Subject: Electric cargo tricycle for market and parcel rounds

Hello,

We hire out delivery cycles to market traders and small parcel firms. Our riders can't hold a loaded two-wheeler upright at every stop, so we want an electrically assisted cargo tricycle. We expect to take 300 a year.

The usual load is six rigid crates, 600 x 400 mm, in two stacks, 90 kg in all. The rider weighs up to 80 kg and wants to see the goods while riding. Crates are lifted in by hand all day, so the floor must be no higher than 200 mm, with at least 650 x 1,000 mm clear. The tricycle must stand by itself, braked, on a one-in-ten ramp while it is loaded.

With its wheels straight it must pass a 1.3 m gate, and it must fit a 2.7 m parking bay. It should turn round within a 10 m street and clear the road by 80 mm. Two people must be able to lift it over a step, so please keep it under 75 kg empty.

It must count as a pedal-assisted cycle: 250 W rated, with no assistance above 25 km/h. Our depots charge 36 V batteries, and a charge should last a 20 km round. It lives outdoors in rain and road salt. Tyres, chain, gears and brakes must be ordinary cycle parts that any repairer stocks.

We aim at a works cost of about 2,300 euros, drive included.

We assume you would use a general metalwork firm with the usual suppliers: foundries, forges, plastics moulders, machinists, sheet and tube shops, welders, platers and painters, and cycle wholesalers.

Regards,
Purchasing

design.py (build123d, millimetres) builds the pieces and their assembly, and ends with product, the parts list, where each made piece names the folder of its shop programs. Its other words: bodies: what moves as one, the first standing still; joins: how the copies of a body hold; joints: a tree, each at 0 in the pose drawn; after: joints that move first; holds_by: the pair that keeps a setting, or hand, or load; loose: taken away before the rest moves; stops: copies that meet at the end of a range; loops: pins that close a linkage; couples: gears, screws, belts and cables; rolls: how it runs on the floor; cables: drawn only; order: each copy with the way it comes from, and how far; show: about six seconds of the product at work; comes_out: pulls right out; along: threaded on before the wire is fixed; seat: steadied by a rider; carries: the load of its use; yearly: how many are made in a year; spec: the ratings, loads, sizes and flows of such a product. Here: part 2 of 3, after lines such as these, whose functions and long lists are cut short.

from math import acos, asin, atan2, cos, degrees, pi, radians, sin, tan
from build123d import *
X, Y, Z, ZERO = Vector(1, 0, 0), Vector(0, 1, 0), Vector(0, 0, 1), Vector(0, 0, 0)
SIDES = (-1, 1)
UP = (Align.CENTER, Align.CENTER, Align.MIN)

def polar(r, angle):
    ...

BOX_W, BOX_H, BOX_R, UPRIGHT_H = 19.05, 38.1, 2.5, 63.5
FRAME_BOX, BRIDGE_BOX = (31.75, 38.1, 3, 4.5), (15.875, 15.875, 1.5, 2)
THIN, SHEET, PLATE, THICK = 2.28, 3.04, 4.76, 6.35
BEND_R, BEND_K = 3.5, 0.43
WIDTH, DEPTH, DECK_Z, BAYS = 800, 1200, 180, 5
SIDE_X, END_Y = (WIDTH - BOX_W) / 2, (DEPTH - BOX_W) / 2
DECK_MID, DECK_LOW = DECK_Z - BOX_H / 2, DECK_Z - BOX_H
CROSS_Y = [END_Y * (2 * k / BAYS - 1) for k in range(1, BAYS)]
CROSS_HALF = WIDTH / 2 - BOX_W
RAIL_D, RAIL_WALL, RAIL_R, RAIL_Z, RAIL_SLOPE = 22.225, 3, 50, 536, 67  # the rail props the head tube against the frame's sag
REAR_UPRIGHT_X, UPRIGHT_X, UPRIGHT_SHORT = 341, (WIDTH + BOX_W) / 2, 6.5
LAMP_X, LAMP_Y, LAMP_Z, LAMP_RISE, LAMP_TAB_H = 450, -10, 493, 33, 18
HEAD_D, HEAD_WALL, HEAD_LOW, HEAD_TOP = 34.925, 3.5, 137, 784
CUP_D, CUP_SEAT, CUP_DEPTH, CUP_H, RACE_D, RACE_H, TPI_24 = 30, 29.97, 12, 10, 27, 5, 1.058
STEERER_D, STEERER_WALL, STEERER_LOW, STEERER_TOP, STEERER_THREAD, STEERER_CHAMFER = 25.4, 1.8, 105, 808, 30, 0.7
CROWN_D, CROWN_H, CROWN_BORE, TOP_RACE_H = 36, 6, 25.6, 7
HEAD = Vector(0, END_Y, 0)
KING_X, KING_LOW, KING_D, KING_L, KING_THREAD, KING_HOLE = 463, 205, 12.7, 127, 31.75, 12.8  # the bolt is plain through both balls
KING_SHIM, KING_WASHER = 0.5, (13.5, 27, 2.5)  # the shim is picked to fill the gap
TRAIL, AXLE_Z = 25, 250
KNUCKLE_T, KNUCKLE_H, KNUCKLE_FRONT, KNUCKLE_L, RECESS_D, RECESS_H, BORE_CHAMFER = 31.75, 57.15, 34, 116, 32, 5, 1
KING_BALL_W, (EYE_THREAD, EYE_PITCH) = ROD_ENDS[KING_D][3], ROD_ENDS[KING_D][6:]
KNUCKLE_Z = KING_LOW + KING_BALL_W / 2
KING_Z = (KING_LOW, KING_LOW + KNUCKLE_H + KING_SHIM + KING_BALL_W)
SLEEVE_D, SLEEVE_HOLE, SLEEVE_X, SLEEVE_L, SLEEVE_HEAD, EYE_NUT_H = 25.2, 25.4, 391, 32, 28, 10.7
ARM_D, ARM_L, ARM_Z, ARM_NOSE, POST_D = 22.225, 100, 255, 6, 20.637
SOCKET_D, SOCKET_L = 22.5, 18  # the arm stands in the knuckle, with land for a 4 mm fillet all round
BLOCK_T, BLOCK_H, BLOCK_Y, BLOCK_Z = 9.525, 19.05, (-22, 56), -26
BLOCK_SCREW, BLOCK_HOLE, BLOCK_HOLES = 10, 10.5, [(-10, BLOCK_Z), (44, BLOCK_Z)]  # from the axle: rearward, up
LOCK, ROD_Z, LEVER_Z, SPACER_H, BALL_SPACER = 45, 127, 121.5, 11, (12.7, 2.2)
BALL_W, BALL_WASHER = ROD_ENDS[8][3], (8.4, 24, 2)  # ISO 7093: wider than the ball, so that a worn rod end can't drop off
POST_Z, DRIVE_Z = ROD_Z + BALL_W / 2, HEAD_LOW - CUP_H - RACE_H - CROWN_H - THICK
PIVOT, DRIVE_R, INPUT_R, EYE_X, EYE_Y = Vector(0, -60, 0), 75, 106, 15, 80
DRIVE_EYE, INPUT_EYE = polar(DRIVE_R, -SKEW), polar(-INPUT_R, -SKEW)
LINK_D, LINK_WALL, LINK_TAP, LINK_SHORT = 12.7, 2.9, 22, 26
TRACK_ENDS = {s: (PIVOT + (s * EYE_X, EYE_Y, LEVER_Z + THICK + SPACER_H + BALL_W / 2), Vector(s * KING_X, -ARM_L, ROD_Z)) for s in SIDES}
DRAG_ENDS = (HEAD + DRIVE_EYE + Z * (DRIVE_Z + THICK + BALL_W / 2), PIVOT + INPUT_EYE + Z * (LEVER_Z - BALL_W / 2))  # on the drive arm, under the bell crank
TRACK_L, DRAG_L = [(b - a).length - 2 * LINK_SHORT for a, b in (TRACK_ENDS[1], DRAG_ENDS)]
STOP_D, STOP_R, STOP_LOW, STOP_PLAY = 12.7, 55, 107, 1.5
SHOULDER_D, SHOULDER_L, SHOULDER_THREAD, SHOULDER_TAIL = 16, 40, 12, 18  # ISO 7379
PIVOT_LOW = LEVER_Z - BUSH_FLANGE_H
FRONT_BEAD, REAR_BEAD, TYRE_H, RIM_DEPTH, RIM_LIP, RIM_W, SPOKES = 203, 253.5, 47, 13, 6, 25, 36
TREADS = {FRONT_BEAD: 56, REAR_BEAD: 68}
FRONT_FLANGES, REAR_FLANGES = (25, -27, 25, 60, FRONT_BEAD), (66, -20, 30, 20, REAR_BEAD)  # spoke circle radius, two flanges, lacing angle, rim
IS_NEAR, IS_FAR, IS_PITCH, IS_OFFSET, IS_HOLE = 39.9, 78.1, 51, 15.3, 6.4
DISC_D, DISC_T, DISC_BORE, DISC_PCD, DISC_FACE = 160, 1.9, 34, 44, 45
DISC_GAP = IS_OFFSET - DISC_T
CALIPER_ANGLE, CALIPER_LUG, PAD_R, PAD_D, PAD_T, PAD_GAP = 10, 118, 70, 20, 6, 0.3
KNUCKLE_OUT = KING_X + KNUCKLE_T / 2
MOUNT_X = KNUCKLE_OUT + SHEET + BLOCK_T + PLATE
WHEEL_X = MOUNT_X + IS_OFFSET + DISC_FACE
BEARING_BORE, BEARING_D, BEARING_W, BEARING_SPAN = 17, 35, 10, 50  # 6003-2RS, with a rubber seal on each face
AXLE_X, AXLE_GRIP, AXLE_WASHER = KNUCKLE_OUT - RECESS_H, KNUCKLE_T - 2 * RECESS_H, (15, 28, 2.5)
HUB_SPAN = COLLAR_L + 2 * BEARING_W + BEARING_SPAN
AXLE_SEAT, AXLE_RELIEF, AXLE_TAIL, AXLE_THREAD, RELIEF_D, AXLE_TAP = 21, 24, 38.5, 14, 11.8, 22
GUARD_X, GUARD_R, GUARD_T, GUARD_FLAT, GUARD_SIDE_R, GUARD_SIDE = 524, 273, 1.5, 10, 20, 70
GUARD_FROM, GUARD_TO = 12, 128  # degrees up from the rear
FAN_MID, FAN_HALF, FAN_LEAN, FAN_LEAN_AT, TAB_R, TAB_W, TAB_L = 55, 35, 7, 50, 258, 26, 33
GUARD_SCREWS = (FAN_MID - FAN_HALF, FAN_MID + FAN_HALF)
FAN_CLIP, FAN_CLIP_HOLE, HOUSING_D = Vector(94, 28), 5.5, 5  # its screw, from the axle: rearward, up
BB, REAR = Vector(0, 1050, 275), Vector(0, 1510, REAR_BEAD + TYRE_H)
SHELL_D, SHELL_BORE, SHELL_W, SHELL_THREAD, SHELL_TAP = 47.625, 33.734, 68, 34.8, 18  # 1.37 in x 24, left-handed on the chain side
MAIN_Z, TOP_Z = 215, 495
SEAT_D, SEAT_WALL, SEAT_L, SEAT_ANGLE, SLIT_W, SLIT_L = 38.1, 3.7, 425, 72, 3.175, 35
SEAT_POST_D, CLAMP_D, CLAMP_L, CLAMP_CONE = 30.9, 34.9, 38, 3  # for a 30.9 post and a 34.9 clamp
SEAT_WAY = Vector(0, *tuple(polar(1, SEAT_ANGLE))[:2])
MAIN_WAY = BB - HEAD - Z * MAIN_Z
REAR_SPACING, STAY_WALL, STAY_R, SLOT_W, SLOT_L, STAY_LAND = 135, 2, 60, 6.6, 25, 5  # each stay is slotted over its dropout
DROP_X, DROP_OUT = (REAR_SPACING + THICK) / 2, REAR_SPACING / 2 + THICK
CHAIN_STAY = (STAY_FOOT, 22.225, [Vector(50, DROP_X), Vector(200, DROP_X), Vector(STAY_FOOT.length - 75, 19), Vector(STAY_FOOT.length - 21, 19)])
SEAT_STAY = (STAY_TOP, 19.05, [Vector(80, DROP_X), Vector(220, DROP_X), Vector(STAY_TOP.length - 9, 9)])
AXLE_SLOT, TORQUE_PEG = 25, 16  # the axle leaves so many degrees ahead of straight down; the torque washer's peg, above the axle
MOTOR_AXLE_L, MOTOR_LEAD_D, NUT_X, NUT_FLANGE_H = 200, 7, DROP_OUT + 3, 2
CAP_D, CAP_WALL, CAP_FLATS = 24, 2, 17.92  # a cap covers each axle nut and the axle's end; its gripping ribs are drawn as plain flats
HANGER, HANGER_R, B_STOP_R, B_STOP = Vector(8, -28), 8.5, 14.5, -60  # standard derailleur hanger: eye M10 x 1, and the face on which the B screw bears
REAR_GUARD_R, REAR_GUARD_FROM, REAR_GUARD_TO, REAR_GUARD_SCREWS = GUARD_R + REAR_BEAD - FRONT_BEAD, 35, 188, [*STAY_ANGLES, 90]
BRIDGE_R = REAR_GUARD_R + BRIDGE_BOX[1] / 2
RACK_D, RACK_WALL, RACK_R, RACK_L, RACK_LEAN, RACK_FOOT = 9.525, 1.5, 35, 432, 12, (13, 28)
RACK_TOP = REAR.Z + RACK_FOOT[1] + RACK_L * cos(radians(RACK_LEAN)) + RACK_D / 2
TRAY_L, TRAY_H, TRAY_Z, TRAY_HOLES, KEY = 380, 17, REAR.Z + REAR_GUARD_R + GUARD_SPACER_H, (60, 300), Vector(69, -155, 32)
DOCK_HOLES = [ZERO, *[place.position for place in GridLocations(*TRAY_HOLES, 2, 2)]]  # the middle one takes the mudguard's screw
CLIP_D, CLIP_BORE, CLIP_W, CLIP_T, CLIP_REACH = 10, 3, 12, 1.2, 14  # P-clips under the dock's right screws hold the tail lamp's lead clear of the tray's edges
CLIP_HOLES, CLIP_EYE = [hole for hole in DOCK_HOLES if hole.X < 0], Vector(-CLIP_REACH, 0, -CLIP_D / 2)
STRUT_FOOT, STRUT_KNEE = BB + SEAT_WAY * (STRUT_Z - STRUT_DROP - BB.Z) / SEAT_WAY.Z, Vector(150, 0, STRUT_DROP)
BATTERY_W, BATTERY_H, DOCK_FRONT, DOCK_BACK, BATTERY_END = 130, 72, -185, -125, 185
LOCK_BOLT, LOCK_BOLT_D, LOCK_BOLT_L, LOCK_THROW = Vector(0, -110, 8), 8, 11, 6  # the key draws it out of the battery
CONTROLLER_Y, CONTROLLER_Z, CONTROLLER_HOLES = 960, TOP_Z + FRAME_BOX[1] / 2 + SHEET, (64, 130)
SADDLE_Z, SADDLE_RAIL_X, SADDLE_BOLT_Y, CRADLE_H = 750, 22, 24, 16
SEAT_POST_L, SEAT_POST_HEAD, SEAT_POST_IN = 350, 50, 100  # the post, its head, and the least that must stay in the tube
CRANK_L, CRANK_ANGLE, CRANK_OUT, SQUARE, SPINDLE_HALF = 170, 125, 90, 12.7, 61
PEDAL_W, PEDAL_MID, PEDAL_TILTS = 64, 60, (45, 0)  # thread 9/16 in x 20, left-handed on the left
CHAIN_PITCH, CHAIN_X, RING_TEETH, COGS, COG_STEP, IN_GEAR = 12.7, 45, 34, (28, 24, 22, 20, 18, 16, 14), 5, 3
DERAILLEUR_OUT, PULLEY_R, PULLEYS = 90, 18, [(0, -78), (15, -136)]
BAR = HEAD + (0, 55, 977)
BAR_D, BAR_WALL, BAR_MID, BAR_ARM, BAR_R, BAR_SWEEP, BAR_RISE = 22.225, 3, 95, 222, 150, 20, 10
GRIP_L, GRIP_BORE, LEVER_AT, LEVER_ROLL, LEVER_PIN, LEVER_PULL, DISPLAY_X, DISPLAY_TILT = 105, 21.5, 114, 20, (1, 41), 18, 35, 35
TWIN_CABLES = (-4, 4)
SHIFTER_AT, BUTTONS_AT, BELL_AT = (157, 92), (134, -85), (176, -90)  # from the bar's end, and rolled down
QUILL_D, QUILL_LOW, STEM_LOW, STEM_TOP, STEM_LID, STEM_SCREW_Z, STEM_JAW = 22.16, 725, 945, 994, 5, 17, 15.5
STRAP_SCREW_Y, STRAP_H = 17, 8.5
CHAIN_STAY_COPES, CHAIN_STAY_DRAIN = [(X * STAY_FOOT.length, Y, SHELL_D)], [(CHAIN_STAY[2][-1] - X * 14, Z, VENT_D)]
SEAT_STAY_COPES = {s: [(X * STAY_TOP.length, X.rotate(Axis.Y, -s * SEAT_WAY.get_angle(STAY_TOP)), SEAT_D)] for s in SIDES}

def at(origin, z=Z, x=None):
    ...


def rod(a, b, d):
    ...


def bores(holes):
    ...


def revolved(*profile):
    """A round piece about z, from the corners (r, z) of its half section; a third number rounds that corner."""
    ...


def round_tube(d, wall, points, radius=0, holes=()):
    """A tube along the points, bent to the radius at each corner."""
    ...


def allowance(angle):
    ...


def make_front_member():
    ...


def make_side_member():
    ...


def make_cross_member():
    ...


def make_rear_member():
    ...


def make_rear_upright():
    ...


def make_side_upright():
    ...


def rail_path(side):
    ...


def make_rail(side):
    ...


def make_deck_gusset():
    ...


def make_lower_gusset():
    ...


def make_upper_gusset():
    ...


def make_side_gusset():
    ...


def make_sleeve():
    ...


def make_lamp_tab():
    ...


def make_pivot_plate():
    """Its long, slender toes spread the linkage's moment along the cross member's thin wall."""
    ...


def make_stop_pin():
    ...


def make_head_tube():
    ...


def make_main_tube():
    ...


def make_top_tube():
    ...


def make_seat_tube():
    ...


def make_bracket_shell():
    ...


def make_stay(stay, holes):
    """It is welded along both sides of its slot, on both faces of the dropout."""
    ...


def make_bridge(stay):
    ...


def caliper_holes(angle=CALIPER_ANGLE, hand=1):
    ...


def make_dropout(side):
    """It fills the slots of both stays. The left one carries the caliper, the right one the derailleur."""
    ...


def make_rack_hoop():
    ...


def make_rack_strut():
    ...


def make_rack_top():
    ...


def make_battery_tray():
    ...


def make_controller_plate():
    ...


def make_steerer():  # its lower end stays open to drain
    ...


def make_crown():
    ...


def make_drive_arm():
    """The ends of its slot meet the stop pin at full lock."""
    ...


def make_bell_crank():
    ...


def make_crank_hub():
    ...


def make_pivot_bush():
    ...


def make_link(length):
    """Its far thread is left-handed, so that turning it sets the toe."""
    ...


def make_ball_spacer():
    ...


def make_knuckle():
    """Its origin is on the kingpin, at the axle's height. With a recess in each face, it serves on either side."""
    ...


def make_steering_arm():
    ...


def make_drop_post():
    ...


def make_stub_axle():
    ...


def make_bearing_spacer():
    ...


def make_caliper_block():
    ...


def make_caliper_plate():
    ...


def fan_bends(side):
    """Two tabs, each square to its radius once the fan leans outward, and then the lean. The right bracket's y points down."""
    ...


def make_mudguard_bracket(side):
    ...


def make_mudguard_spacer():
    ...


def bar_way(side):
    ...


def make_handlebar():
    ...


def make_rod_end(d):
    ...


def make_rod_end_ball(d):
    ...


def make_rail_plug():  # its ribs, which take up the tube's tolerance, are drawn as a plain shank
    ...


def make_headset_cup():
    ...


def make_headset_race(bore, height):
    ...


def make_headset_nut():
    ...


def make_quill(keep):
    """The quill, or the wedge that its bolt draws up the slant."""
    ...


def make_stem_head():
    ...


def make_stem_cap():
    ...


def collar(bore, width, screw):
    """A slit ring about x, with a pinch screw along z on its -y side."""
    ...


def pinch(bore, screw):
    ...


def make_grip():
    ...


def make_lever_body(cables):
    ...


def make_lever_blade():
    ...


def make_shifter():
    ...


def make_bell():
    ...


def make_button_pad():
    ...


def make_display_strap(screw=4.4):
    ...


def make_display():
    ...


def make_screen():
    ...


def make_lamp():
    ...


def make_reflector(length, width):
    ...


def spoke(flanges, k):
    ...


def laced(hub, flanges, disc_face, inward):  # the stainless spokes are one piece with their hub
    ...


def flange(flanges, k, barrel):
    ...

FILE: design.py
def make_front_hub():
    seat, inner, outer = BEARING_D / 2 - 0.01, BEARING_W - DISC_FACE, BEARING_W + BEARING_SPAN - DISC_FACE
    hub = revolved((seat, -DISC_FACE), (27, -DISC_FACE), (27, -34), (20.5, -34), *flange(FRONT_FLANGES, 1, 20.5), *flange(FRONT_FLANGES, 2, 20.5),
                   (20.5, 31), (seat, 31), (seat, outer), (15.5, outer), (15.5, inner), (seat, inner))
    return laced(hub, FRONT_FLANGES, -DISC_FACE, 1)


REAR_DISC = REAR_SPACING / 2 - IS_OFFSET
COG_BASE = COG_STEP * IN_GEAR - CHAIN_X + 3

def make_motor_shell():
    hub = revolved((8.54, -38), (17.45, -38), (17.45, COG_BASE), (22, COG_BASE), (22, -25), (62, -25), *flange(REAR_FLANGES, 1, 62), *flange(REAR_FLANGES, 2, 62),
                   (50, 36), (27, 36), (27, REAR_DISC), (8.54, REAR_DISC), (8.54, 25), (20, 25), (20, -15), (8.54, -15))
    return laced(hub, REAR_FLANGES, REAR_DISC, -1)


def make_motor_axle():
    half = REAR_SPACING / 2
    with BuildPart() as p:
        Cylinder(6, MOTOR_AXLE_L)
        Box(10, 14, MOTOR_AXLE_L, mode=Mode.INTERSECT)
        add(revolved((0, -half), (8.5, -half), (8.5, -14.96), (19, -14.96), (19, 24.96), (8.5, 24.96), (8.5, half), (0, half)))
    return p.part


def make_torque_washer():
    """It sits on the axle's flats; its peg takes the motor's torque and keeps the wheel in when it brakes."""
    with BuildPart() as p:
        with BuildSketch():
            Circle(13)
            SlotCenterPoint((TORQUE_PEG / 2, 0), (TORQUE_PEG, 0), 11)
            add(Circle(6.1, mode=Mode.PRIVATE) & Rectangle(14, 10.1, mode=Mode.PRIVATE), mode=Mode.SUBTRACT)
        extrude(amount=3)
        add(rod(X * TORQUE_PEG, (TORQUE_PEG, 0, -5), 6))
    return p.part


def make_flange_nut():
    with BuildPart() as p:
        add([make_nut(12, 12), make_ring(12, 26, NUT_FLANGE_H)])
    return p.part


def make_axle_cap(lead=0):
    """It is pushed over the nut's flats, down to its flange. The left one comes threaded on the motor's lead, like that nut."""
    inside = MOTOR_AXLE_L / 2 - NUT_X - NUT_FLANGE_H + 1
    with BuildPart() as p:
        add(revolved((0, 0), (CAP_D / 2, 0), (CAP_D / 2, inside + CAP_WALL, 4), (0, inside + CAP_WALL)))
        with BuildSketch():
            RegularPolygon(CAP_FLATS / 2, 6, major_radius=False)
        extrude(amount=11, mode=Mode.SUBTRACT)
        Cylinder(7, inside, align=UP, mode=Mode.SUBTRACT)
        if lead:
            Hole(lead / 2)
    return p.part


def rim_lip(bead):
    return [(bead + RIM_LIP, RIM_W / 2), (bead + RIM_LIP, RIM_W / 2 - 2), (bead, RIM_W / 2 - 2)]


def make_rim(bead):
    half = [(bead - RIM_DEPTH, 5), (bead - RIM_DEPTH + 8, RIM_W / 2), *rim_lip(bead)]
    return revolved(*half, *[(r, -z) for r, z in half[::-1]])


def make_tyre(bead):
    half, crown = rim_lip(bead), bead + TYRE_H
    with BuildPart() as p:
        with BuildSketch(Plane.XZ):
            with BuildLine():
                Polyline(*half, *[(r, -z) for r, z in half[::-1]])
                casing = ThreePointArc(half[0], (crown, 0), (bead + RIM_LIP, -RIM_W / 2))
            make_face()
        revolve(axis=Axis.Z)
        grooves = [Rot(Z=360 / TREADS[bead] * (k + 0.5 + s / 4)) * Pos(crown - casing.radius) * Rot(Y=30 * s) * Pos(casing.radius) * Rot(X=40 * s) for k in range(TREADS[bead]) for s in SIDES]
        with Locations(*grooves):
            Box(4, 1.6, 28, mode=Mode.SUBTRACT)
    return p.part


def make_spoke_reflector():
    """Clipped to a spoke that lies along z."""
    with BuildPart() as p:
        with BuildSketch(Plane.YZ.offset(4)):
            Ellipse(40, 12)
        extrude(amount=6)
        with Locations((1.5, 0, 0)):
            Box(6, 8, 14)
        with BuildSketch(), Locations((-2, 0)):
            SlotCenterToCenter(4, 1.96)
        extrude(amount=8, both=True, mode=Mode.SUBTRACT)
    return p.part


def make_brake_disc():
    with BuildPart() as p:
        with BuildSketch() as window:
            with BuildLine():
                Polyline(polar(59, 24), polar(29, 0), polar(29, 38), polar(59, 72))
                RadiusArc(polar(59, 72), polar(59, 24), 59)
            make_face()
            fillet(window.vertices(), 3)
        cutter = extrude(amount=DISC_T, mode=Mode.PRIVATE)
        Cylinder(DISC_D / 2, DISC_T, align=UP)
        Hole(DISC_BORE / 2)
        with PolarLocations(0, 6):
            add(cutter, mode=Mode.SUBTRACT)
        with PolarLocations(DISC_PCD / 2, 6):
            Hole(5.3 / 2)
        with PolarLocations(PAD_R - 3, 12), Locations((0, 0), polar(PAD_R + 4, 15) - (PAD_R - 3, 0)):
            Hole(5 / 2)
    return p.part


def make_mudguard(radius, start, end, screws):
    """About z, between two angles from x; it is cut to length and drilled when it is fitted."""
    with BuildPart() as p:
        with BuildSketch(Plane.XZ.rotated((0, 0, start))):
            with BuildLine():
                outer, inner = [CenterArc((radius - GUARD_SIDE_R, GUARD_FLAT / 2), GUARD_SIDE_R - t, 0, GUARD_SIDE) for t in (0, GUARD_T)]
                Line(outer @ 1, inner @ 1)
                Line((radius, 0), outer @ 0)
                Line((radius - GUARD_T, 0), inner @ 0)
                mirror(about=Plane.XZ)
            make_face()
        revolve(axis=Axis(ZERO, Z), revolution_arc=end - start)
        add(bores([(polar(radius, a), polar(1, a), 5.5) for a in screws]), mode=Mode.SUBTRACT)
    return p.part


def make_caliper(hand):
    """On the wheel's axis, with the face of its IS adapter at z = 0. Its cable closes both pads on the disc."""
    near, far = caliper_holes(0, hand)
    with BuildPart() as p:
        with BuildSketch() as s:
            Polygon((55, -15), (86, -22), (102, -14), (102, 14), (86, 22), (55, 15), align=None)
            fillet(s.vertices(), 8)
        extrude(amount=27)
        with BuildSketch():
            for a, b in ((near, far), (near, X * PAD_R), (far, X * 84)):
                SlotCenterPoint((a + b) / 2, a, 15)
        extrude(amount=DISC_GAP - 1)
        add(rod((100, 0, 7), (CALIPER_LUG, 0, 7), 9))
        add([rod(Z * (DISC_GAP - 1), Z * (IS_OFFSET + 1), DISC_D + 4), rod((PAD_R, 0, DISC_GAP - PAD_GAP - PAD_T), (PAD_R, 0, IS_OFFSET + PAD_GAP + PAD_T), PAD_D + 0.1)], mode=Mode.SUBTRACT)
        add([rod(hole, hole + Z * DISC_GAP, 6) for hole in (near, far)], mode=Mode.SUBTRACT)
    return p.part


def make_brake_pad():
    with BuildPart() as p:
        add(rod(ZERO, -Z * PAD_T, PAD_D))
    return p.part


def tip_radius(teeth):
    return CHAIN_PITCH / 2 / sin(pi / teeth) + 2.5


def sprocket(teeth, z):
    with BuildPart() as p:
        with BuildSketch(Plane.XY.offset(z)):
            Circle(tip_radius(teeth))
            with PolarLocations(tip_radius(teeth) - 1.5, teeth):
                Circle(5, mode=Mode.SUBTRACT)
        extrude(amount=0.9, both=True)
    return p.part


def make_freewheel():
    with BuildPart() as p:
        add(revolved((17.45, COG_BASE), (21, COG_BASE), (21, -62), (10, -62), (10, -39), (17.45, -39)))
        add([sprocket(teeth, COG_STEP * (IN_GEAR - k) - CHAIN_X) for k, teeth in enumerate(COGS)])
        add([rod(Z * COG_BASE, Z * -39, 34.9), rod(ZERO, Z * -70, 20)], mode=Mode.SUBTRACT)
    return p.part


def make_crank(side):
    """Along x, with z outward; the right one carries the chainring and its trouser guard."""
    with BuildPart() as p:
        for x, z, w, t in ((10, 58, 26, 14), (CRANK_L - 6, CRANK_OUT - 7, 17, 11)):
            with BuildSketch(Plane.YZ.offset(x)), Locations((0, z)):
                RectangleRounded(w, t, 4)
        loft()
        add([rod(Z * 44, Z * 68, 34), rod((CRANK_L, 0, CRANK_OUT - 14), (CRANK_L, 0, CRANK_OUT), 26)])
        if side < 0:
            add(sprocket(RING_TEETH, CHAIN_X))
            with PolarLocations(40, 5):
                add(rod(Z * 40, Z * 47, 30), mode=Mode.SUBTRACT)
            with PolarLocations(59, 5, start_angle=36):
                add(rod(Z * CHAIN_X, Z * (CHAIN_X + 7), 8))
            add(make_ring(108, 2 * tip_radius(RING_TEETH) + 16, 2).translate(Z * (CHAIN_X + 6)))
        Box(SQUARE, SQUARE, 140, mode=Mode.SUBTRACT)
        add([rod(Z * (SPINDLE_HALF + 1), Z * 75, 21), rod((CRANK_L, 0, 60), (CRANK_L, 0, CRANK_OUT), 14.29)], mode=Mode.SUBTRACT)
    return p.part

def make_spindle():  # its square tapers are drawn straight
    with BuildPart() as p:
        add(revolved((0, -44), (9.2, -44), (9.2, -25), (12, -25), (12, 12), (9.2, 12), (9.2, 44), (0, 44)))
        Box(SQUARE, SQUARE, 2 * SPINDLE_HALF)
        add([rod(Z * s * SPINDLE_HALF, Z * s * (SPINDLE_HALF - 17), 8) for s in SIDES], mode=Mode.SUBTRACT)
    return p.part


def make_cartridge():
    end, r = SHELL_W / 2, SHELL_THREAD / 2
    return revolved((9.24, -end - 2), (20, -end - 2), (20, -end), (r, -end), (r, 14 - end), (15, 14 - end), (15, end - 4), (9.24, end - 4),
                    (9.24, 12.04), (12.5, 12.04), (12.5, -25.04), (9.24, -25.04))


def make_sensor_cup():
    end, r = SHELL_W / 2, SHELL_THREAD / 2
    return revolved((15.02, end - 14), (r, end - 14), (r, end), (20, end), (20, end + 5), (10, end + 5), (10, end - 3), (15.02, end - 3))


def make_pedal_axle():
    with BuildPart() as p:
        add(revolved((0, -13), (7.145, -13), (7.145, 0), (5, 0), (5, 40), (6.5, 40), (6.5, 80), (5, 80), (5, 98), (0, 98)))
        with BuildSketch():
            RegularPolygon(7.5, 6, major_radius=False)
        extrude(amount=12)
    return p.part


def make_pedal():
    with BuildPart() as p:
        with BuildSketch(Plane.XZ), Locations((0, PEDAL_MID)):
            RectangleRounded(PEDAL_W, 92, 12)
            for z, length in ((-16, 46), (26, 26)):
                with Locations((-18, z), (18, z)):
                    RectangleRounded(19, length, 6, mode=Mode.SUBTRACT)
        extrude(amount=10, both=True)
        add(revolved((0, 14), (5.04, 14), (5.04, 39.96), (7, 39.96), (7, 80.04), (5.04, 80.04), (5.04, 99), (0, 99)), mode=Mode.SUBTRACT)
    return p.part


def make_derailleur():
    """On the rear axle, in the dropout's axes; its jockey wheels are drawn fixed."""
    eye, (guide, tension) = HANGER, [Vector(pulley) for pulley in PULLEYS]
    stop, back = eye + polar(B_STOP_R - 3, B_STOP) - Z * DROP_X, polar(1, B_STOP + 90)
    with BuildPart() as p:
        for z in (-CHAIN_X - 6, 4.5 - CHAIN_X):
            with BuildSketch(Plane.XY.offset(z)):
                SlotCenterPoint((guide + tension) / 2, tension, 24)
            extrude(amount=1.5)
        for pulley in (guide, tension):
            add([rod(pulley - Z * (CHAIN_X + 6), pulley - Z * (CHAIN_X - 6), 12), rod(pulley - Z * (CHAIN_X + 1), pulley - Z * (CHAIN_X - 1), 2 * PULLEY_R)])
        add([rod(eye - Z * DROP_OUT, eye - Z * DERAILLEUR_OUT, 24), rod(guide - Z * (CHAIN_X + 6), guide - Z * 76, 22), rod(eye - (3, 7, 84), guide - Z * 66, 14)])
        add([rod(stop, stop + back * 14, 4), rod(stop + back * 7 + Z * 3, stop + back * 7 - Z * 10, 7)])  # the B screw, in its lug
        add(rod(eye - Z * 60, eye - Z * 95, 10.2), mode=Mode.SUBTRACT)
    return p.part


def chain_loop(out):
    """The chain's line, moved outward: round chainring, cog and both jockey wheels."""
    wheels = [(Vector(BB.Y - REAR.Y, BB.Z - REAR.Z), tip_radius(RING_TEETH) + 1.5), (ZERO, tip_radius(COGS[IN_GEAR]) + 1.5),
              (Vector(PULLEYS[0]), -PULLEY_R - 1.5), (Vector(PULLEYS[1]), PULLEY_R + 1.5)]
    runs = []
    for (a, ra), (b, rb) in zip(wheels, wheels[1:] + wheels[:1]):
        normal = (b - a).normalized().rotate(Axis.Z, degrees(acos((ra - rb) / (b - a).length)))
        runs.append((a + normal * (ra + out), b + normal * (rb + out)))
    with BuildSketch() as s:
        with BuildLine():
            for (a, b), (c, _) in zip(runs, runs[1:] + runs[:1]):
                Line(a, b)
                TangentArc(b, c, tangent=b - a)
        make_face()
    return s.sketch


def make_chain():
    with BuildPart() as p:
        for depth, z, width in ((1.5, -2, 4), (4.5, -3.4, 1.4), (4.5, 2, 1.4)):
            with BuildSketch(Plane.XY.offset(z)):
                add(chain_loop(depth))
                add(chain_loop(-depth), mode=Mode.SUBTRACT)
            extrude(amount=width)
    return p.part


def saddle_rails():
    return [rod((s * SADDLE_RAIL_X, -45, 0), (s * SADDLE_RAIL_X, 80, 0), 7) for s in SIDES]


def make_saddle():
    rows = [(-138, 14, 12, 32), (-125, 40, 34, 34), (-70, 58, 46, 39), (0, 115, 52, 42), (50, 190, 60, 44), (90, 220, 66, 43), (120, 185, 54, 45), (132, 100, 20, 48)]
    with BuildPart() as p:
        for y, width, height, z in rows:
            with BuildSketch(Plane.XZ.offset(-y)), Locations((0, z)):
                Ellipse(width / 2, height / 2)
        loft()
        add(saddle_rails())
        for s in SIDES:
            add([rod((s * SADDLE_RAIL_X, -42, 0), (s * 8, -85, 32), 6), rod((s * SADDLE_RAIL_X, 77, 0), (s * 45, 95, 32), 6)])
    return p.part


def make_seat_post():
    with BuildPart() as p:
        add([rod(SEAT_WAY * -10, SEAT_WAY * -SEAT_POST_L, SEAT_POST_D), rod(SEAT_WAY * -12, SEAT_WAY * -SEAT_POST_HEAD, CLAMP_D)])
        with Locations((0, 8, -CRADLE_H)):
            Box(58, 52, CRADLE_H - 1, align=UP)
        add([*saddle_rails(), rod((0, SADDLE_BOLT_Y, -20), (0, SADDLE_BOLT_Y, 0), 8.5)], mode=Mode.SUBTRACT)
    return p.part


def make_saddle_plate():
    with BuildPart() as p:
        with Locations((0, SADDLE_BOLT_Y - 4, 3.5)):
            Box(56, 28, 8, align=UP)
        with Locations((0, SADDLE_BOLT_Y, 0)):
            Hole(8 / 2)
    return p.part


def dock_rail(play):
    with BuildPart() as p:
        with BuildSketch(Plane.XZ.offset(-DOCK_BACK)):
            Rectangle(76 + play, 14, align=(Align.CENTER, Align.MIN))
            with Locations((0, 11)):
                Rectangle(90 + play, 6 + play)
        extrude(amount=DOCK_BACK - BATTERY_END)
    return p.part


def battery_case(front, back, low):
    with BuildPart() as p:
        with BuildSketch(Plane.XZ.offset(-front)) as s:
            with Locations((0, low)):
                Rectangle(BATTERY_W, BATTERY_H - low, align=(Align.CENTER, Align.MIN))
            fillet(s.vertices().group_by(Axis.Y)[-1], 22)
        extrude(amount=front - back)
    return p.part


def make_dock():
    """The battery's contacts, lock and T-rail."""
    with BuildPart() as p:
        add([battery_case(DOCK_FRONT, DOCK_BACK, 0), dock_rail(0), rod(KEY - X * 12, KEY, 20)])
        with Locations(KEY):
            Box(40, 4.1, 7.1, mode=Mode.SUBTRACT)
        with Locations(*DOCK_HOLES):
            Cylinder(5 / 2, 11, align=UP, mode=Mode.SUBTRACT)
        add(rod(LOCK_BOLT - Z * LOCK_THROW, LOCK_BOLT + Z * LOCK_BOLT_L, LOCK_BOLT_D + 0.1), mode=Mode.SUBTRACT)
    return p.part


def make_lock_bolt():
    with BuildPart() as p:
        Cylinder(LOCK_BOLT_D / 2, LOCK_BOLT_L, align=UP)
    return p.part


def make_battery():
    with BuildPart() as p:
        add(battery_case(DOCK_BACK, BATTERY_END, 2))
        add([dock_rail(0.4), rod(LOCK_BOLT, LOCK_BOLT + Z * LOCK_BOLT_L, LOCK_BOLT_D + 0.4)], mode=Mode.SUBTRACT)
    return p.part


def make_key():
    """The key, with its spare hanging on a ring."""
    with BuildPart() as p:
        with BuildSketch(Plane.XZ):
            for x, z in ((11, 0), (17, -36)):
                with Locations((x, z)):
                    RectangleRounded(22, 24, 6)
            with Locations((17, -45)):
                SlotOverall(76, 6, rotation=90)
            Rectangle(40, 7)
        extrude(amount=2, both=True)
    return p.part


def make_cable_clip(bore):  # its band and rubber lining are drawn as one
    with BuildPart() as p:
        with BuildSketch():
            Circle(CLIP_W / 2)
            Rectangle(CLIP_REACH, CLIP_W, align=(Align.MAX, Align.CENTER))
            Circle(5.3 / 2, mode=Mode.SUBTRACT)
        extrude(amount=-CLIP_T)
        add(round_tube(CLIP_D, (CLIP_D - bore) / 2, [CLIP_EYE + Y * s * CLIP_W / 2 for s in SIDES]))
    return p.part


def make_controller():
    with BuildPart() as p:
        Box(84, 110, 52, align=UP)
        fillet(p.edges().filter_by(Axis.Y).group_by(Axis.Z)[-1], 8)
        with BuildSketch():
            RectangleRounded(80, 146, 6)
            with GridLocations(*CONTROLLER_HOLES, 2, 2):
                Circle(5.5 / 2, mode=Mode.SUBTRACT)
        extrude(amount=2)
    return p.part


# ---- Standard parts


def make_cap_screw(d, length, head=None):
    with BuildPart() as p:
        add([rod(ZERO, -Z * length, d), rod(ZERO, Z * d, head or {4: 7, 5: 8.5, 6: 10, 8: 13, 10: 16}[d])])
        with BuildSketch(Plane.XY.offset(d)):
            RegularPolygon(0.4 * d, 6, major_radius=False)
        extrude(amount=-0.55 * d, mode=Mode.SUBTRACT)
    return p.part


def make_button_screw(d, length):
    r, h = {5: 4.75, 8: 7, 10: 8.75}[d], 0.55 * d
    with BuildPart() as p:
        add(revolved((0, -length), (d / 2, -length), (d / 2, 0), (r, 0), (r, 0.15 * h), (0.9 * r, 0.4 * h), (0.42 * r, h), (0, h)))
        with BuildSketch(Plane.XY.offset(h)):
            RegularPolygon(0.3 * d, 6, major_radius=False)
        extrude(amount=-0.6 * h, mode=Mode.SUBTRACT)
    return p.part


def make_wheel_screw():
    """Its flange bears on the bearing's inner ring."""
    with BuildPart() as p:
        add([make_button_screw(10, 20), make_ring(10, 22.4, 2)])
    return p.part


def make_nut(d, height, bore=True):
    with BuildPart() as p:
        with BuildSketch():
            RegularPolygon({5: 8, 8: 13, 10: 16, 12: 18, KING_D: 19.05, 14: 21, EYE_THREAD: 28.575}[d] / 2, 6, major_radius=False)
        extrude(amount=height)
        if bore:
            Hole(d / 2)
    return p.part


def make_lock_nut(d):
    height, overall, collar_d = {5: (4.7, 6.2, 7.5), 8: (6.8, 9.2, 12.2), KING_D: (11, 15, 18)}[d]
    with BuildPart() as p:
        add([make_nut(d, height), make_ring(d, collar_d, overall)])
    return p.part


def make_hex_bolt(d, length):
    with BuildPart() as p:
        add([make_nut(d, {8: 5.3, 10: 6.4, KING_D: 8}[d], bore=False), rod(ZERO, -Z * length, d)])
    return p.part


def make_shoulder_screw():
    with BuildPart() as p:
        add([rod(ZERO, Z * 11, 24), rod(ZERO, -Z * SHOULDER_L, SHOULDER_D - 0.02), rod(ZERO, -Z * (SHOULDER_L + SHOULDER_TAIL), SHOULDER_THREAD)])
        with BuildSketch(Plane.XY.offset(11)):
            RegularPolygon(4, 6, major_radius=False)
        extrude(amount=-6, mode=Mode.SUBTRACT)
    return p.part


def make_ring(bore, outside, height):
    return round_tube(outside, (outside - bore) / 2, [ZERO, Z * height])


# ---- Places


def across(x, centre):
    """On an axle, with z along +x, x rearward and y up."""
    return at(centre + X * x, X, Y)


def outward(side, x, turn=0):
    """On a front axle, with z outward and x turned up from the rear."""
    return at((side * x, TRAIL, AXLE_Z), X * side, Y.rotate(Axis.X, turn))


def on_bar(side, back, roll):
    """So far from the bar's end, with x outward and y rolled down from straight ahead."""
    way = bar_way(side)
    ahead = (Z.cross(way) * -side).normalized().rotate(Axis(ZERO, way), side * roll)
    return at(BAR + X * side * BAR_MID + way * (BAR_ARM - back), way.cross(ahead), way)


def link_ends(a, b):
    return [at(start, way.cross(Z).cross(way), way) for start, way in ((a, b - a), (b, a - b))]


def on_stay(stay, side):
    return at(REAR, stay[0].cross(X * side), stay[0])


def on_fan(side, point):
    """A point of a mudguard bracket's blank, on its leaning outer face, with x rearward and z into the sheet."""
    line, along, lean = fan_bends(side)[-1]
    pivot = line - along * allowance(lean) / 2 + Z * (SHEET + BEND_R)
    flat = Vector(point.X, side * point.Y, SHEET) - along * allowance(lean)
    return outward(side, KNUCKLE_OUT) * Location(pivot, along.cross(Z), lean) * at(flat - pivot, -Z, X)


def on_spoke(flanges):
    hub, rim = spoke(flanges, 4)
    way = (rim - hub).normalized()
    return at(rim - way * 45, way, way * way.Z - Z)


FRONT, RAIL_LEG = Vector(0, TRAIL, AXLE_Z), Y.rotate(Axis.X, RAIL_SLOPE)
WHEELS = [*[outward(s, WHEEL_X) for s in SIDES], across(0, REAR)]
DISCS = [*[wheel * Pos(Z=-DISC_FACE) * Rot(X=180) for wheel in WHEELS[:2]], across(REAR_DISC, REAR)]
CALIPERS = [*[outward(s, MOUNT_X, CALIPER_ANGLE) for s in SIDES], at(REAR + X * REAR_SPACING / 2, -X, Y.rotate(Axis.X, CALIPER_ANGLE))]
CALIPER_HANDS = (-1, 1, -1)  # the left front wheel takes the mirrored caliper
PADS = [place * at((PAD_R, 0, z), Z * s) for place in CALIPERS for z, s in ((DISC_GAP - PAD_GAP, 1), (IS_OFFSET + PAD_GAP, -1))]
BRACKETS, AXLES = [[outward(s, x) for s in SIDES] for x in (KNUCKLE_OUT, AXLE_X)]
GUARD_FIXINGS = [at(FRONT + X * s * GUARD_X, Y.rotate(Axis.X, a), X) for s in SIDES for a in GUARD_SCREWS]
FAN_CLIPS = [on_fan(s, FAN_CLIP) for s in SIDES]
REAR_FIXINGS = [at(REAR, Y.rotate(Axis.X, a), X) for a in REAR_GUARD_SCREWS]
SLOT_UP, REAR_NUTS = Z.rotate(Axis.X, -AXLE_SLOT), [at(REAR + X * s * NUT_X, X * s) for s in SIDES]
KING_ENDS = [at((s * KING_X, 0, z), Z, -X * s) for s in SIDES for z in KING_Z]
LINK_ENDS = [end for ends in (*TRACK_ENDS.values(), DRAG_ENDS) for end in link_ends(*ends)]
# On the free side of each link's ball, with z away from it: the inner and outer end of each track rod, the drag link's rear and front end
BALL_FACES = [at(end.position + Z * s * BALL_W / 2, Z * s) for end, s in zip(LINK_ENDS, (1, -1) * 3)]
ON_WASHERS = [face * Pos(Z=BALL_WASHER[2]) for face in BALL_FACES]
CRANKS = [at(BB, X * s, Y.rotate(Axis.X, CRANK_ANGLE) * -s) for s in SIDES]
PEDALS = [at((crank * Pos(CRANK_L, 0, CRANK_OUT)).position, X * s, Y.rotate(Axis.X, tilt)) for s, crank, tilt in zip(SIDES, CRANKS, PEDAL_TILTS)]
LEVERS = [on_bar(s, LEVER_AT, LEVER_ROLL) for s in SIDES]
SHIFTER, BUTTONS, BELL = on_bar(-1, *SHIFTER_AT), on_bar(1, *BUTTONS_AT), on_bar(1, *BELL_AT)
CONTROLS = [BELL, BUTTONS, SHIFTER, *LEVERS]
LAMPS = [at((s * LAMP_X, LAMP_Y - SHEET / 2, LAMP_Z), -Y, X) for s in SIDES]
SADDLE = BB + SEAT_WAY * (SADDLE_Z - BB.Z) / SEAT_WAY.Z
SEAT_POST_OUT = (SADDLE - BB).length - SEAT_L
SEAT_COLLAR = at(BB + SEAT_WAY * (SEAT_L - 7), -X, SEAT_WAY)
BATTERY, CONTROLLER = Vector(0, REAR.Y, TRAY_Z + SHEET), Vector(0, CONTROLLER_Y, CONTROLLER_Z)
CLIPS = [BATTERY + hole - Z * SHEET for hole in CLIP_HOLES]
ON_SPOKES = [wheel * on_spoke(flanges) for wheel, flanges in zip(WHEELS, (FRONT_FLANGES, FRONT_FLANGES, REAR_FLANGES))]
TAIL = at((0, REAR.Y + TRAY_L / 2 - 10, TRAY_Z - LAMP_X + UPRIGHT_X + BOX_W / 2), Y, -Z)
TAIL_LAMP = TAIL * Pos(Z=SHEET / 2) * Rot(Z=90)

if __name__ == "__main__":
    tyre, rim, front_hub, disc = make_tyre(FRONT_BEAD), make_rim(FRONT_BEAD), make_front_hub(), make_brake_disc()
    assembly = Compound(children=[
        at((0, -END_Y, DECK_MID), Z, X) * make_front_member(),  # Front member-1
        *[at((s * SIDE_X, 0, DECK_MID), Z, Y * s) * make_side_member() for s in SIDES],  # Side member
        *[Pos(0, y, DECK_MID) * make_cross_member() for y in CROSS_Y],  # Cross member
        *[at((0, END_Y, DECK_MID), -Z * s, X * s) * make_rear_member() for s in SIDES],  # Rear member
        *[at((s * CROSS_HALF, e * (CROSS_Y[-1] - BOX_W / 2), DECK_Z - BOX_R - SHEET / 2), Z * s * e, -X * s) * make_deck_gusset() for s in SIDES for e in SIDES],  # Deck gusset
        *[at((s * REAR_UPRIGHT_X, END_Y, DECK_Z), X, Z) * make_rear_upright() for s in SIDES],  # Rear upright
        *[at((s * UPRIGHT_X, 0, DECK_LOW), Y * s, Z) * make_side_upright() for s in SIDES],  # Side upright
        *[across(s * (WIDTH - SHEET) / 2, Z * DECK_Z) * make_side_gusset() for s in SIDES],  # Side gusset
        *[at((s * SLEEVE_X, 0, z), -X * s) * make_sleeve() for s in SIDES for z in KING_Z],  # Sleeve
        Pos(0, END_Y, RAIL_Z) * make_rail(-1),  # Right rail-1
        Pos(0, END_Y, RAIL_Z) * make_rail(1),  # Left rail-1
        *[at(HEAD + Z * RAIL_Z + rail_path(s)[-1], RAIL_LEG) * make_rail_plug() for s in SIDES],  # Rail plug
        *[at((0, END_Y, DECK_Z), -Y * s, X * s) * make_lower_gusset() for s in SIDES],  # Lower gusset
        *[at((0, END_Y - (RAIL_D + SHEET) / 2, RAIL_Z), -Y * s, X * s) * make_upper_gusset() for s in SIDES],  # Upper gusset
        *[at((s * LAMP_X, LAMP_Y, LAMP_Z), -Y * s, X * s) * make_lamp_tab() for s in SIDES],  # Lamp tab
        TAIL * make_lamp_tab(),  # Lamp tab-3
        Pos(PIVOT + Z * (PIVOT_LOW + SHOULDER_L)) * make_pivot_plate(),  # Pivot plate-1
        Pos(-STOP_R, END_Y, STOP_LOW) * make_stop_pin(),  # Stop pin-1

        Pos(0, END_Y, HEAD_LOW) * make_head_tube(),  # Head tube-1
        at(HEAD + Z * MAIN_Z, X.cross(MAIN_WAY), MAIN_WAY) * make_main_tube(),  # Main tube-1
        at(HEAD + Z * TOP_Z, Z, Y) * make_top_tube(),  # Top tube-1
        at(BB, SEAT_WAY.cross(X), SEAT_WAY) * make_seat_tube(),  # Seat tube-1
        across(0, BB) * make_bracket_shell(),  # Bracket shell-1
        *[on_stay(CHAIN_STAY, s) * make_stay(CHAIN_STAY, CHAIN_STAY_COPES + CHAIN_STAY_DRAIN) for s in SIDES],  # Chain stay
        on_stay(SEAT_STAY, -1) * make_stay(SEAT_STAY, SEAT_STAY_COPES[-1]),  # Right seat stay-1
        on_stay(SEAT_STAY, 1) * make_stay(SEAT_STAY, SEAT_STAY_COPES[1]),  # Left seat stay-1
        REAR_FIXINGS[0] * Pos(Z=BRIDGE_R) * make_bridge(CHAIN_STAY),  # Chain stay bridge-1
        REAR_FIXINGS[1] * Pos(Z=BRIDGE_R) * make_bridge(SEAT_STAY),  # Seat stay bridge-1
        across(-DROP_X, REAR) * make_dropout(-1),  # Right dropout-1
        across(DROP_X, REAR) * make_dropout(1),  # Left dropout-1
        *[Pos(REAR + (0, e * RACK_FOOT[0], RACK_FOOT[1])) * Rot(X=-e * RACK_LEAN) * make_rack_hoop() for e in SIDES],  # Rack hoop
        at(STRUT_FOOT, Z, Y) * make_rack_strut(),  # Rack strut-1
        Pos(0, REAR.Y, RACK_TOP) * make_rack_top(),  # Rack top-1
        Pos(0, REAR.Y, TRAY_Z) * make_battery_tray(),  # Battery tray-1
        Pos(CONTROLLER - Z * SHEET) * make_controller_plate(),  # Controller plate-1

        Pos(0, END_Y, STEERER_LOW) * make_steerer(),  # Steerer-1
        Pos(0, END_Y, DRIVE_Z + THICK) * make_crown(),  # Crown-1
        Pos(0, END_Y, DRIVE_Z) * make_drive_arm(),  # Drive arm-1
        Pos(0, END_Y, HEAD_LOW) * make_headset_cup(),  # Lower cup-1
        Pos(0, END_Y, HEAD_LOW - CUP_H - RACE_H) * make_headset_race(RACE_D, RACE_H),  # Crown race-1
        at(HEAD + Z * HEAD_TOP, -Z) * make_headset_cup(),  # Upper cup-1
        at(HEAD + Z * (HEAD_TOP + CUP_H + TOP_RACE_H), -Z) * make_headset_race(STEERER_D, TOP_RACE_H),  # Screwed race-1
        Pos(0, END_Y, HEAD_TOP + CUP_H + TOP_RACE_H) * make_headset_nut(),  # Headset nut-1
        Pos(0, END_Y, QUILL_LOW) * make_quill(Keep.TOP),  # Stem quill-1
        Pos(0, END_Y, QUILL_LOW) * make_quill(Keep.BOTTOM),  # Stem wedge-1
        Pos(0, END_Y, STEM_TOP) * make_cap_screw(8, 270),  # Stem bolt-1
        Pos(BAR) * make_stem_head(),  # Stem head-1
        Pos(BAR) * make_stem_cap(),  # Stem cap-1
        *[at(BAR + (0, STEM_JAW, s * STEM_SCREW_Z), Y) * make_cap_screw(6, 30) for s in SIDES],  # Stem screw
        Pos(BAR) * make_handlebar(),  # Handlebar-1
        *[on_bar(s, 0, 0) * Rot(Y=-90) * make_grip() for s in SIDES],  # Grip
        LEVERS[0] * make_lever_body([0]),  # Right lever body-1
        LEVERS[1] * make_lever_body(TWIN_CABLES),  # Left lever body-1
        LEVERS[0] * make_lever_blade(),  # Right brake lever-1
        LEVERS[1] * make_lever_blade(),  # Left brake lever-1
        SHIFTER * make_shifter(),  # Shifter-1
        BUTTONS * make_button_pad(),  # Button pad-1
        BELL * make_bell(),  # Bell-1
        *[place * Pos(pinch(BAR_D, 4)) * make_cap_screw(4, 12) for place in CONTROLS],  # Pinch screw
        Pos(BAR) * make_display(),  # Display-1
        Pos(BAR) * make_screen(),  # Screen-1
        *[Pos(BAR + X * s * DISPLAY_X) * make_display_strap() for s in SIDES],  # Display strap
        *[at(BAR + (s * DISPLAY_X, e * STRAP_SCREW_Y, -STRAP_H), -Z) * make_cap_screw(4, 16) for s in SIDES for e in SIDES],  # Strap screw

        Pos(PIVOT + Z * LEVER_Z) * make_bell_crank(),  # Bell crank-1
        Pos(PIVOT + Z * LEVER_Z) * make_crank_hub(),  # Crank hub-1
        Pos(PIVOT + Z * PIVOT_LOW) * make_pivot_bush(),  # Pivot bush-1
        at(PIVOT + Z * PIVOT_LOW, -Z) * make_shoulder_screw(),  # Pivot screw-1
        Pos(PIVOT + Z * (PIVOT_LOW + SHOULDER_L + THICK)) * make_nut(SHOULDER_THREAD, 10.8),  # Thread-locked pivot nut-1
        *[place * Pos(LINK_SHORT) * make_link(TRACK_L) for place in LINK_ENDS[:4:2]],  # Track rod
        LINK_ENDS[4] * Pos(LINK_SHORT) * make_link(DRAG_L),  # Drag link-1
        *[place * make_rod_end(8) for place in LINK_ENDS[::2]],  # Link end
        *[Pos(place.position) * make_rod_end_ball(8) for place in LINK_ENDS[::2]],  # Link ball
        *[place * at(X * LINK_SHORT, -X, Y) * make_nut(8, 4) for place in LINK_ENDS[::2]],  # Link lock nut
        *[place * make_rod_end(8) for place in LINK_ENDS[1::2]],  # LH link end
        *[Pos(place.position) * make_rod_end_ball(8) for place in LINK_ENDS[1::2]],  # LH link ball
        *[place * at(X * LINK_SHORT, -X, Y) * make_nut(8, 4) for place in LINK_ENDS[1::2]],  # LH link lock nut
        *[Pos(inner - Z * (BALL_W / 2 + SPACER_H)) * make_ball_spacer() for inner, _ in TRACK_ENDS.values()],  # Ball spacer
        *[place * make_ring(*BALL_WASHER) for place in BALL_FACES],  # Retaining washer
        *[place * make_button_screw(8, 45) for place in ON_WASHERS[:4:2]],  # Track bolt
        at(HEAD + DRIVE_EYE + Z * DRIVE_Z, -Z) * make_button_screw(8, 30),  # Drag bolt-1
        Pos(PIVOT + INPUT_EYE + Z * (LEVER_Z + THICK)) * make_button_screw(8, 30),  # Drag bolt-2
        *[place * make_lock_nut(8) for place in (*[at((a.X, a.Y, LEVER_Z), -Z) for a, _ in TRACK_ENDS.values()], *ON_WASHERS[4:])],  # Link nut
        *[place * make_hex_bolt(8, 30) for place in ON_WASHERS[1:4:2]],  # Thread-locked post screw

        *[place * make_rod_end(KING_D) for place in KING_ENDS],  # Kingpin eye
        *[place * make_rod_end_ball(KING_D) for place in KING_ENDS],  # Kingpin ball
        *[at((s * (SLEEVE_X + SLEEVE_L), 0, z), X * s, Y) * make_nut(EYE_THREAD, EYE_NUT_H) for s in SIDES for z in KING_Z],  # Eye lock nut
        *[Pos(s * KING_X, 0, KNUCKLE_Z + KNUCKLE_H) * make_ring(KING_HOLE, 22.2, KING_SHIM) for s in SIDES],  # Kingpin shim
        *[Pos(s * KING_X, 0, KING_Z[1] + KING_BALL_W / 2) * make_hex_bolt(KING_D, KING_L) for s in SIDES],  # Kingpin
        *[at((s * KING_X, 0, KING_LOW - KING_BALL_W / 2), -Z) * make_ring(*KING_WASHER) for s in SIDES],  # Kingpin washer
        *[at((s * KING_X, 0, KING_LOW - KING_BALL_W / 2 - KING_WASHER[2]), -Z) * make_lock_nut(KING_D) for s in SIDES],  # Kingpin nut
        *[Pos(s * KING_X, 0, AXLE_Z) * make_knuckle() for s in SIDES],  # Knuckle
        *[at((s * KING_X, SOCKET_L - KNUCKLE_FRONT, ARM_Z), -X, -Y) * make_steering_arm() for s in SIDES],  # Steering arm
        *[at((s * KING_X, -ARM_L, POST_Z), -X, Z) * make_drop_post() for s in SIDES],  # Drop post
        *[place * make_stub_axle() for place in AXLES],  # Stub axle
        *[place * at(Z * -AXLE_GRIP, -Z) * make_ring(*AXLE_WASHER) for place in AXLES],  # Axle washer
        *[place * at(Z * -(AXLE_GRIP + AXLE_WASHER[2]), -Z, Y) * make_nut(AXLE_THREAD, 12.8) for place in AXLES],  # Thread-locked axle nut
        BRACKETS[0] * make_mudguard_bracket(-1),  # Right mudguard bracket-1
        BRACKETS[1] * make_mudguard_bracket(1),  # Left mudguard bracket-1
        *[across(s * (KNUCKLE_OUT + SHEET + BLOCK_T / 2), FRONT) * make_caliper_block() for s in SIDES],  # Caliper block
        *[across(s * (MOUNT_X - PLATE / 2), FRONT) * make_caliper_plate() for s in SIDES],  # Caliper plate
        *[at(FRONT + (s * MOUNT_X, *hole), X * s) * make_hex_bolt(BLOCK_SCREW, 35) for s in SIDES for hole in BLOCK_HOLES],  # Thread-locked block screw
        *[across(s * GUARD_X, FRONT) * make_mudguard(GUARD_R, GUARD_FROM, GUARD_TO, GUARD_SCREWS) for s in SIDES],  # Mudguard
        *[place * Pos(Z=TAB_R) * make_mudguard_spacer() for place in GUARD_FIXINGS],  # Mudguard spacer
        *[place * Pos(Z=GUARD_R) * make_button_screw(5, 25) for place in GUARD_FIXINGS],  # Mudguard screw
        *[place * at(Z * (TAB_R - SHEET), -Z) * make_lock_nut(5) for place in GUARD_FIXINGS],  # Mudguard nut
        *[place * make_cable_clip(HOUSING_D) for place in FAN_CLIPS],  # Housing clip
        *[place * Pos(Z=SHEET) * make_button_screw(5, 12) for place in FAN_CLIPS],  # Clip screw
        *[place * at(Z * -CLIP_T, -Z) * make_lock_nut(5) for place in FAN_CLIPS],  # Clip nut
        WHEELS[2] * make_mudguard(REAR_GUARD_R, REAR_GUARD_FROM, REAR_GUARD_TO, REAR_GUARD_SCREWS),  # Rear mudguard-1
        REAR_FIXINGS[2] * Pos(Z=REAR_GUARD_R) * make_mudguard_spacer(),  # Mudguard spacer-5
        *[place * at(Z * (REAR_GUARD_R - GUARD_T), -Z) * make_button_screw(5, 25) for place in REAR_FIXINGS],  # Mudguard screw
        *[place * Pos(Z=REAR_GUARD_R + BRIDGE_BOX[1]) * make_lock_nut(5) for place in REAR_FIXINGS[:2]],  # Mudguard nut

        *[place * front_hub for place in WHEELS[:2]],  # Front hub
        *[place * rim for place in WHEELS[:2]],  # Front rim
        WHEELS[2] * make_rim(REAR_BEAD),  # Rear rim-1
        *[place * tyre for place in WHEELS[:2]],  # Tyre
        WHEELS[2] * make_tyre(REAR_BEAD),  # Rear tyre-1
        *[place * make_spoke_reflector() for place in ON_SPOKES],  # Spoke reflector
        *[place * Pos(Z=z - DISC_FACE) * make_ring(BEARING_BORE, 22.8, BEARING_W) for place in WHEELS[:2] for z in (0, BEARING_W + BEARING_SPAN)],  # Inner ring
        *[place * Pos(Z=z - DISC_FACE) * make_ring(22.9, BEARING_D, BEARING_W) for place in WHEELS[:2] for z in (0, BEARING_W + BEARING_SPAN)],  # Outer ring
        *[place * Pos(Z=BEARING_W - DISC_FACE) * make_bearing_spacer() for place in WHEELS[:2]],  # Bearing spacer
        *[place * Pos(Z=HUB_SPAN) * make_wheel_screw() for place in AXLES],  # Thread-locked wheel screw
        *[place * disc for place in DISCS],  # Brake disc
        *[place * Pos(polar(DISC_PCD / 2, a) + Z * DISC_T) * make_button_screw(5, 10) for place in DISCS for a in range(0, 360, 60)],  # Thread-locked disc screw
        *[place * make_caliper(-1) for place in CALIPERS[::2]],  # Caliper
        CALIPERS[1] * make_caliper(1),  # Mirrored caliper-1
        *[place * make_brake_pad() for place in PADS],  # Brake pad
        *[place * at(hole - Z * t, -Z) * make_cap_screw(6, 16) for place, hand, t in zip(CALIPERS, CALIPER_HANDS, (PLATE, PLATE, THICK)) for hole in caliper_holes(0, hand)],  # Thread-locked caliper screw

        WHEELS[2] * make_motor_shell(),  # Motor shell-1
        WHEELS[2] * Rot(Z=-AXLE_SLOT) * make_motor_axle(),  # Motor axle-1
        *[at(REAR + X * s * DROP_OUT, X * s, SLOT_UP) * make_torque_washer() for s in SIDES],  # Torque washer
        *[place * make_flange_nut() for place in REAR_NUTS],  # Rear nut
        REAR_NUTS[0] * Pos(Z=NUT_FLANGE_H) * make_axle_cap(),  # Right axle cap-1
        REAR_NUTS[1] * Pos(Z=NUT_FLANGE_H) * make_axle_cap(MOTOR_LEAD_D),  # Left axle cap-1
        WHEELS[2] * make_freewheel(),  # Freewheel-1
        WHEELS[2] * make_derailleur(),  # Derailleur-1

        at(REAR + (-DERAILLEUR_OUT, HANGER.X, HANGER.Y), -X) * make_cap_screw(10, 22),  # Derailleur bolt-1
        across(-CHAIN_X, REAR) * make_chain(),  # Chain-1
        across(0, BB) * make_cartridge(),  # Bracket cartridge-1
        across(0, BB) * make_sensor_cup(),  # Pedal sensor-1
        CRANKS[1] * make_spindle(),  # Spindle-1
        CRANKS[0] * make_crank(-1),  # Chainset-1
        CRANKS[1] * make_crank(1),  # Left crank-1
        *[place * Pos(Z=SPINDLE_HALF + 1) * make_cap_screw(8, 16, 19.5) for place in CRANKS],  # Crank bolt
        PEDALS[0] * make_pedal_axle(),  # Right pedal axle-1
        PEDALS[1] * make_pedal_axle(),  # Left pedal axle-1
        PEDALS[0] * make_pedal(),  # Right pedal-1
        PEDALS[1] * make_pedal(),  # Left pedal-1
        *[PEDALS[0] * at((e * PEDAL_W / 2, 0, PEDAL_MID), X * e, Z) * make_reflector(50, 12) for e in SIDES],  # Right pedal reflector
        *[PEDALS[1] * at((e * PEDAL_W / 2, 0, PEDAL_MID), X * e, Z) * make_reflector(50, 12) for e in SIDES],  # Left pedal reflector

        SEAT_COLLAR * collar(CLAMP_D, 14, 5),  # Seat collar-1
        SEAT_COLLAR * Pos(pinch(CLAMP_D, 5)) * make_cap_screw(5, 16),  # Collar screw-1
        Pos(SADDLE) * make_seat_post(),  # Seat post-1
        Pos(SADDLE) * make_saddle(),  # Saddle-1
        Pos(SADDLE) * make_saddle_plate(),  # Saddle plate-1
        at(SADDLE + (0, SADDLE_BOLT_Y, -CRADLE_H), -Z) * make_cap_screw(8, 28),  # Saddle bolt-1
        Pos(BATTERY) * make_dock(),  # Dock-1
        Pos(BATTERY + LOCK_BOLT) * make_lock_bolt(),  # Lock bolt-1
        Pos(BATTERY) * make_battery(),  # Battery-1
        Pos(BATTERY + KEY) * make_key(),  # Battery key-1
        *[Pos(place) * make_cable_clip(CLIP_BORE) for place in CLIPS],  # Cable clip
        *[at(BATTERY + hole - Z * (SHEET + CLIP_T * (hole in CLIP_HOLES)), -Z) * make_button_screw(5, 12) for hole in DOCK_HOLES[1:]],  # Thread-locked dock screw
        Pos(CONTROLLER) * make_controller(),  # Controller-1
        *[Pos(CONTROLLER + Z * 2) * place * make_button_screw(5, 12) for place in GridLocations(*CONTROLLER_HOLES, 2, 2)],  # Controller screw
        *[Pos(CONTROLLER - Z * SHEET) * place * Rot(X=180) * make_lock_nut(5) for place in GridLocations(*CONTROLLER_HOLES, 2, 2)],  # Controller nut
        *[place * make_lamp() for place in LAMPS],  # Lamp
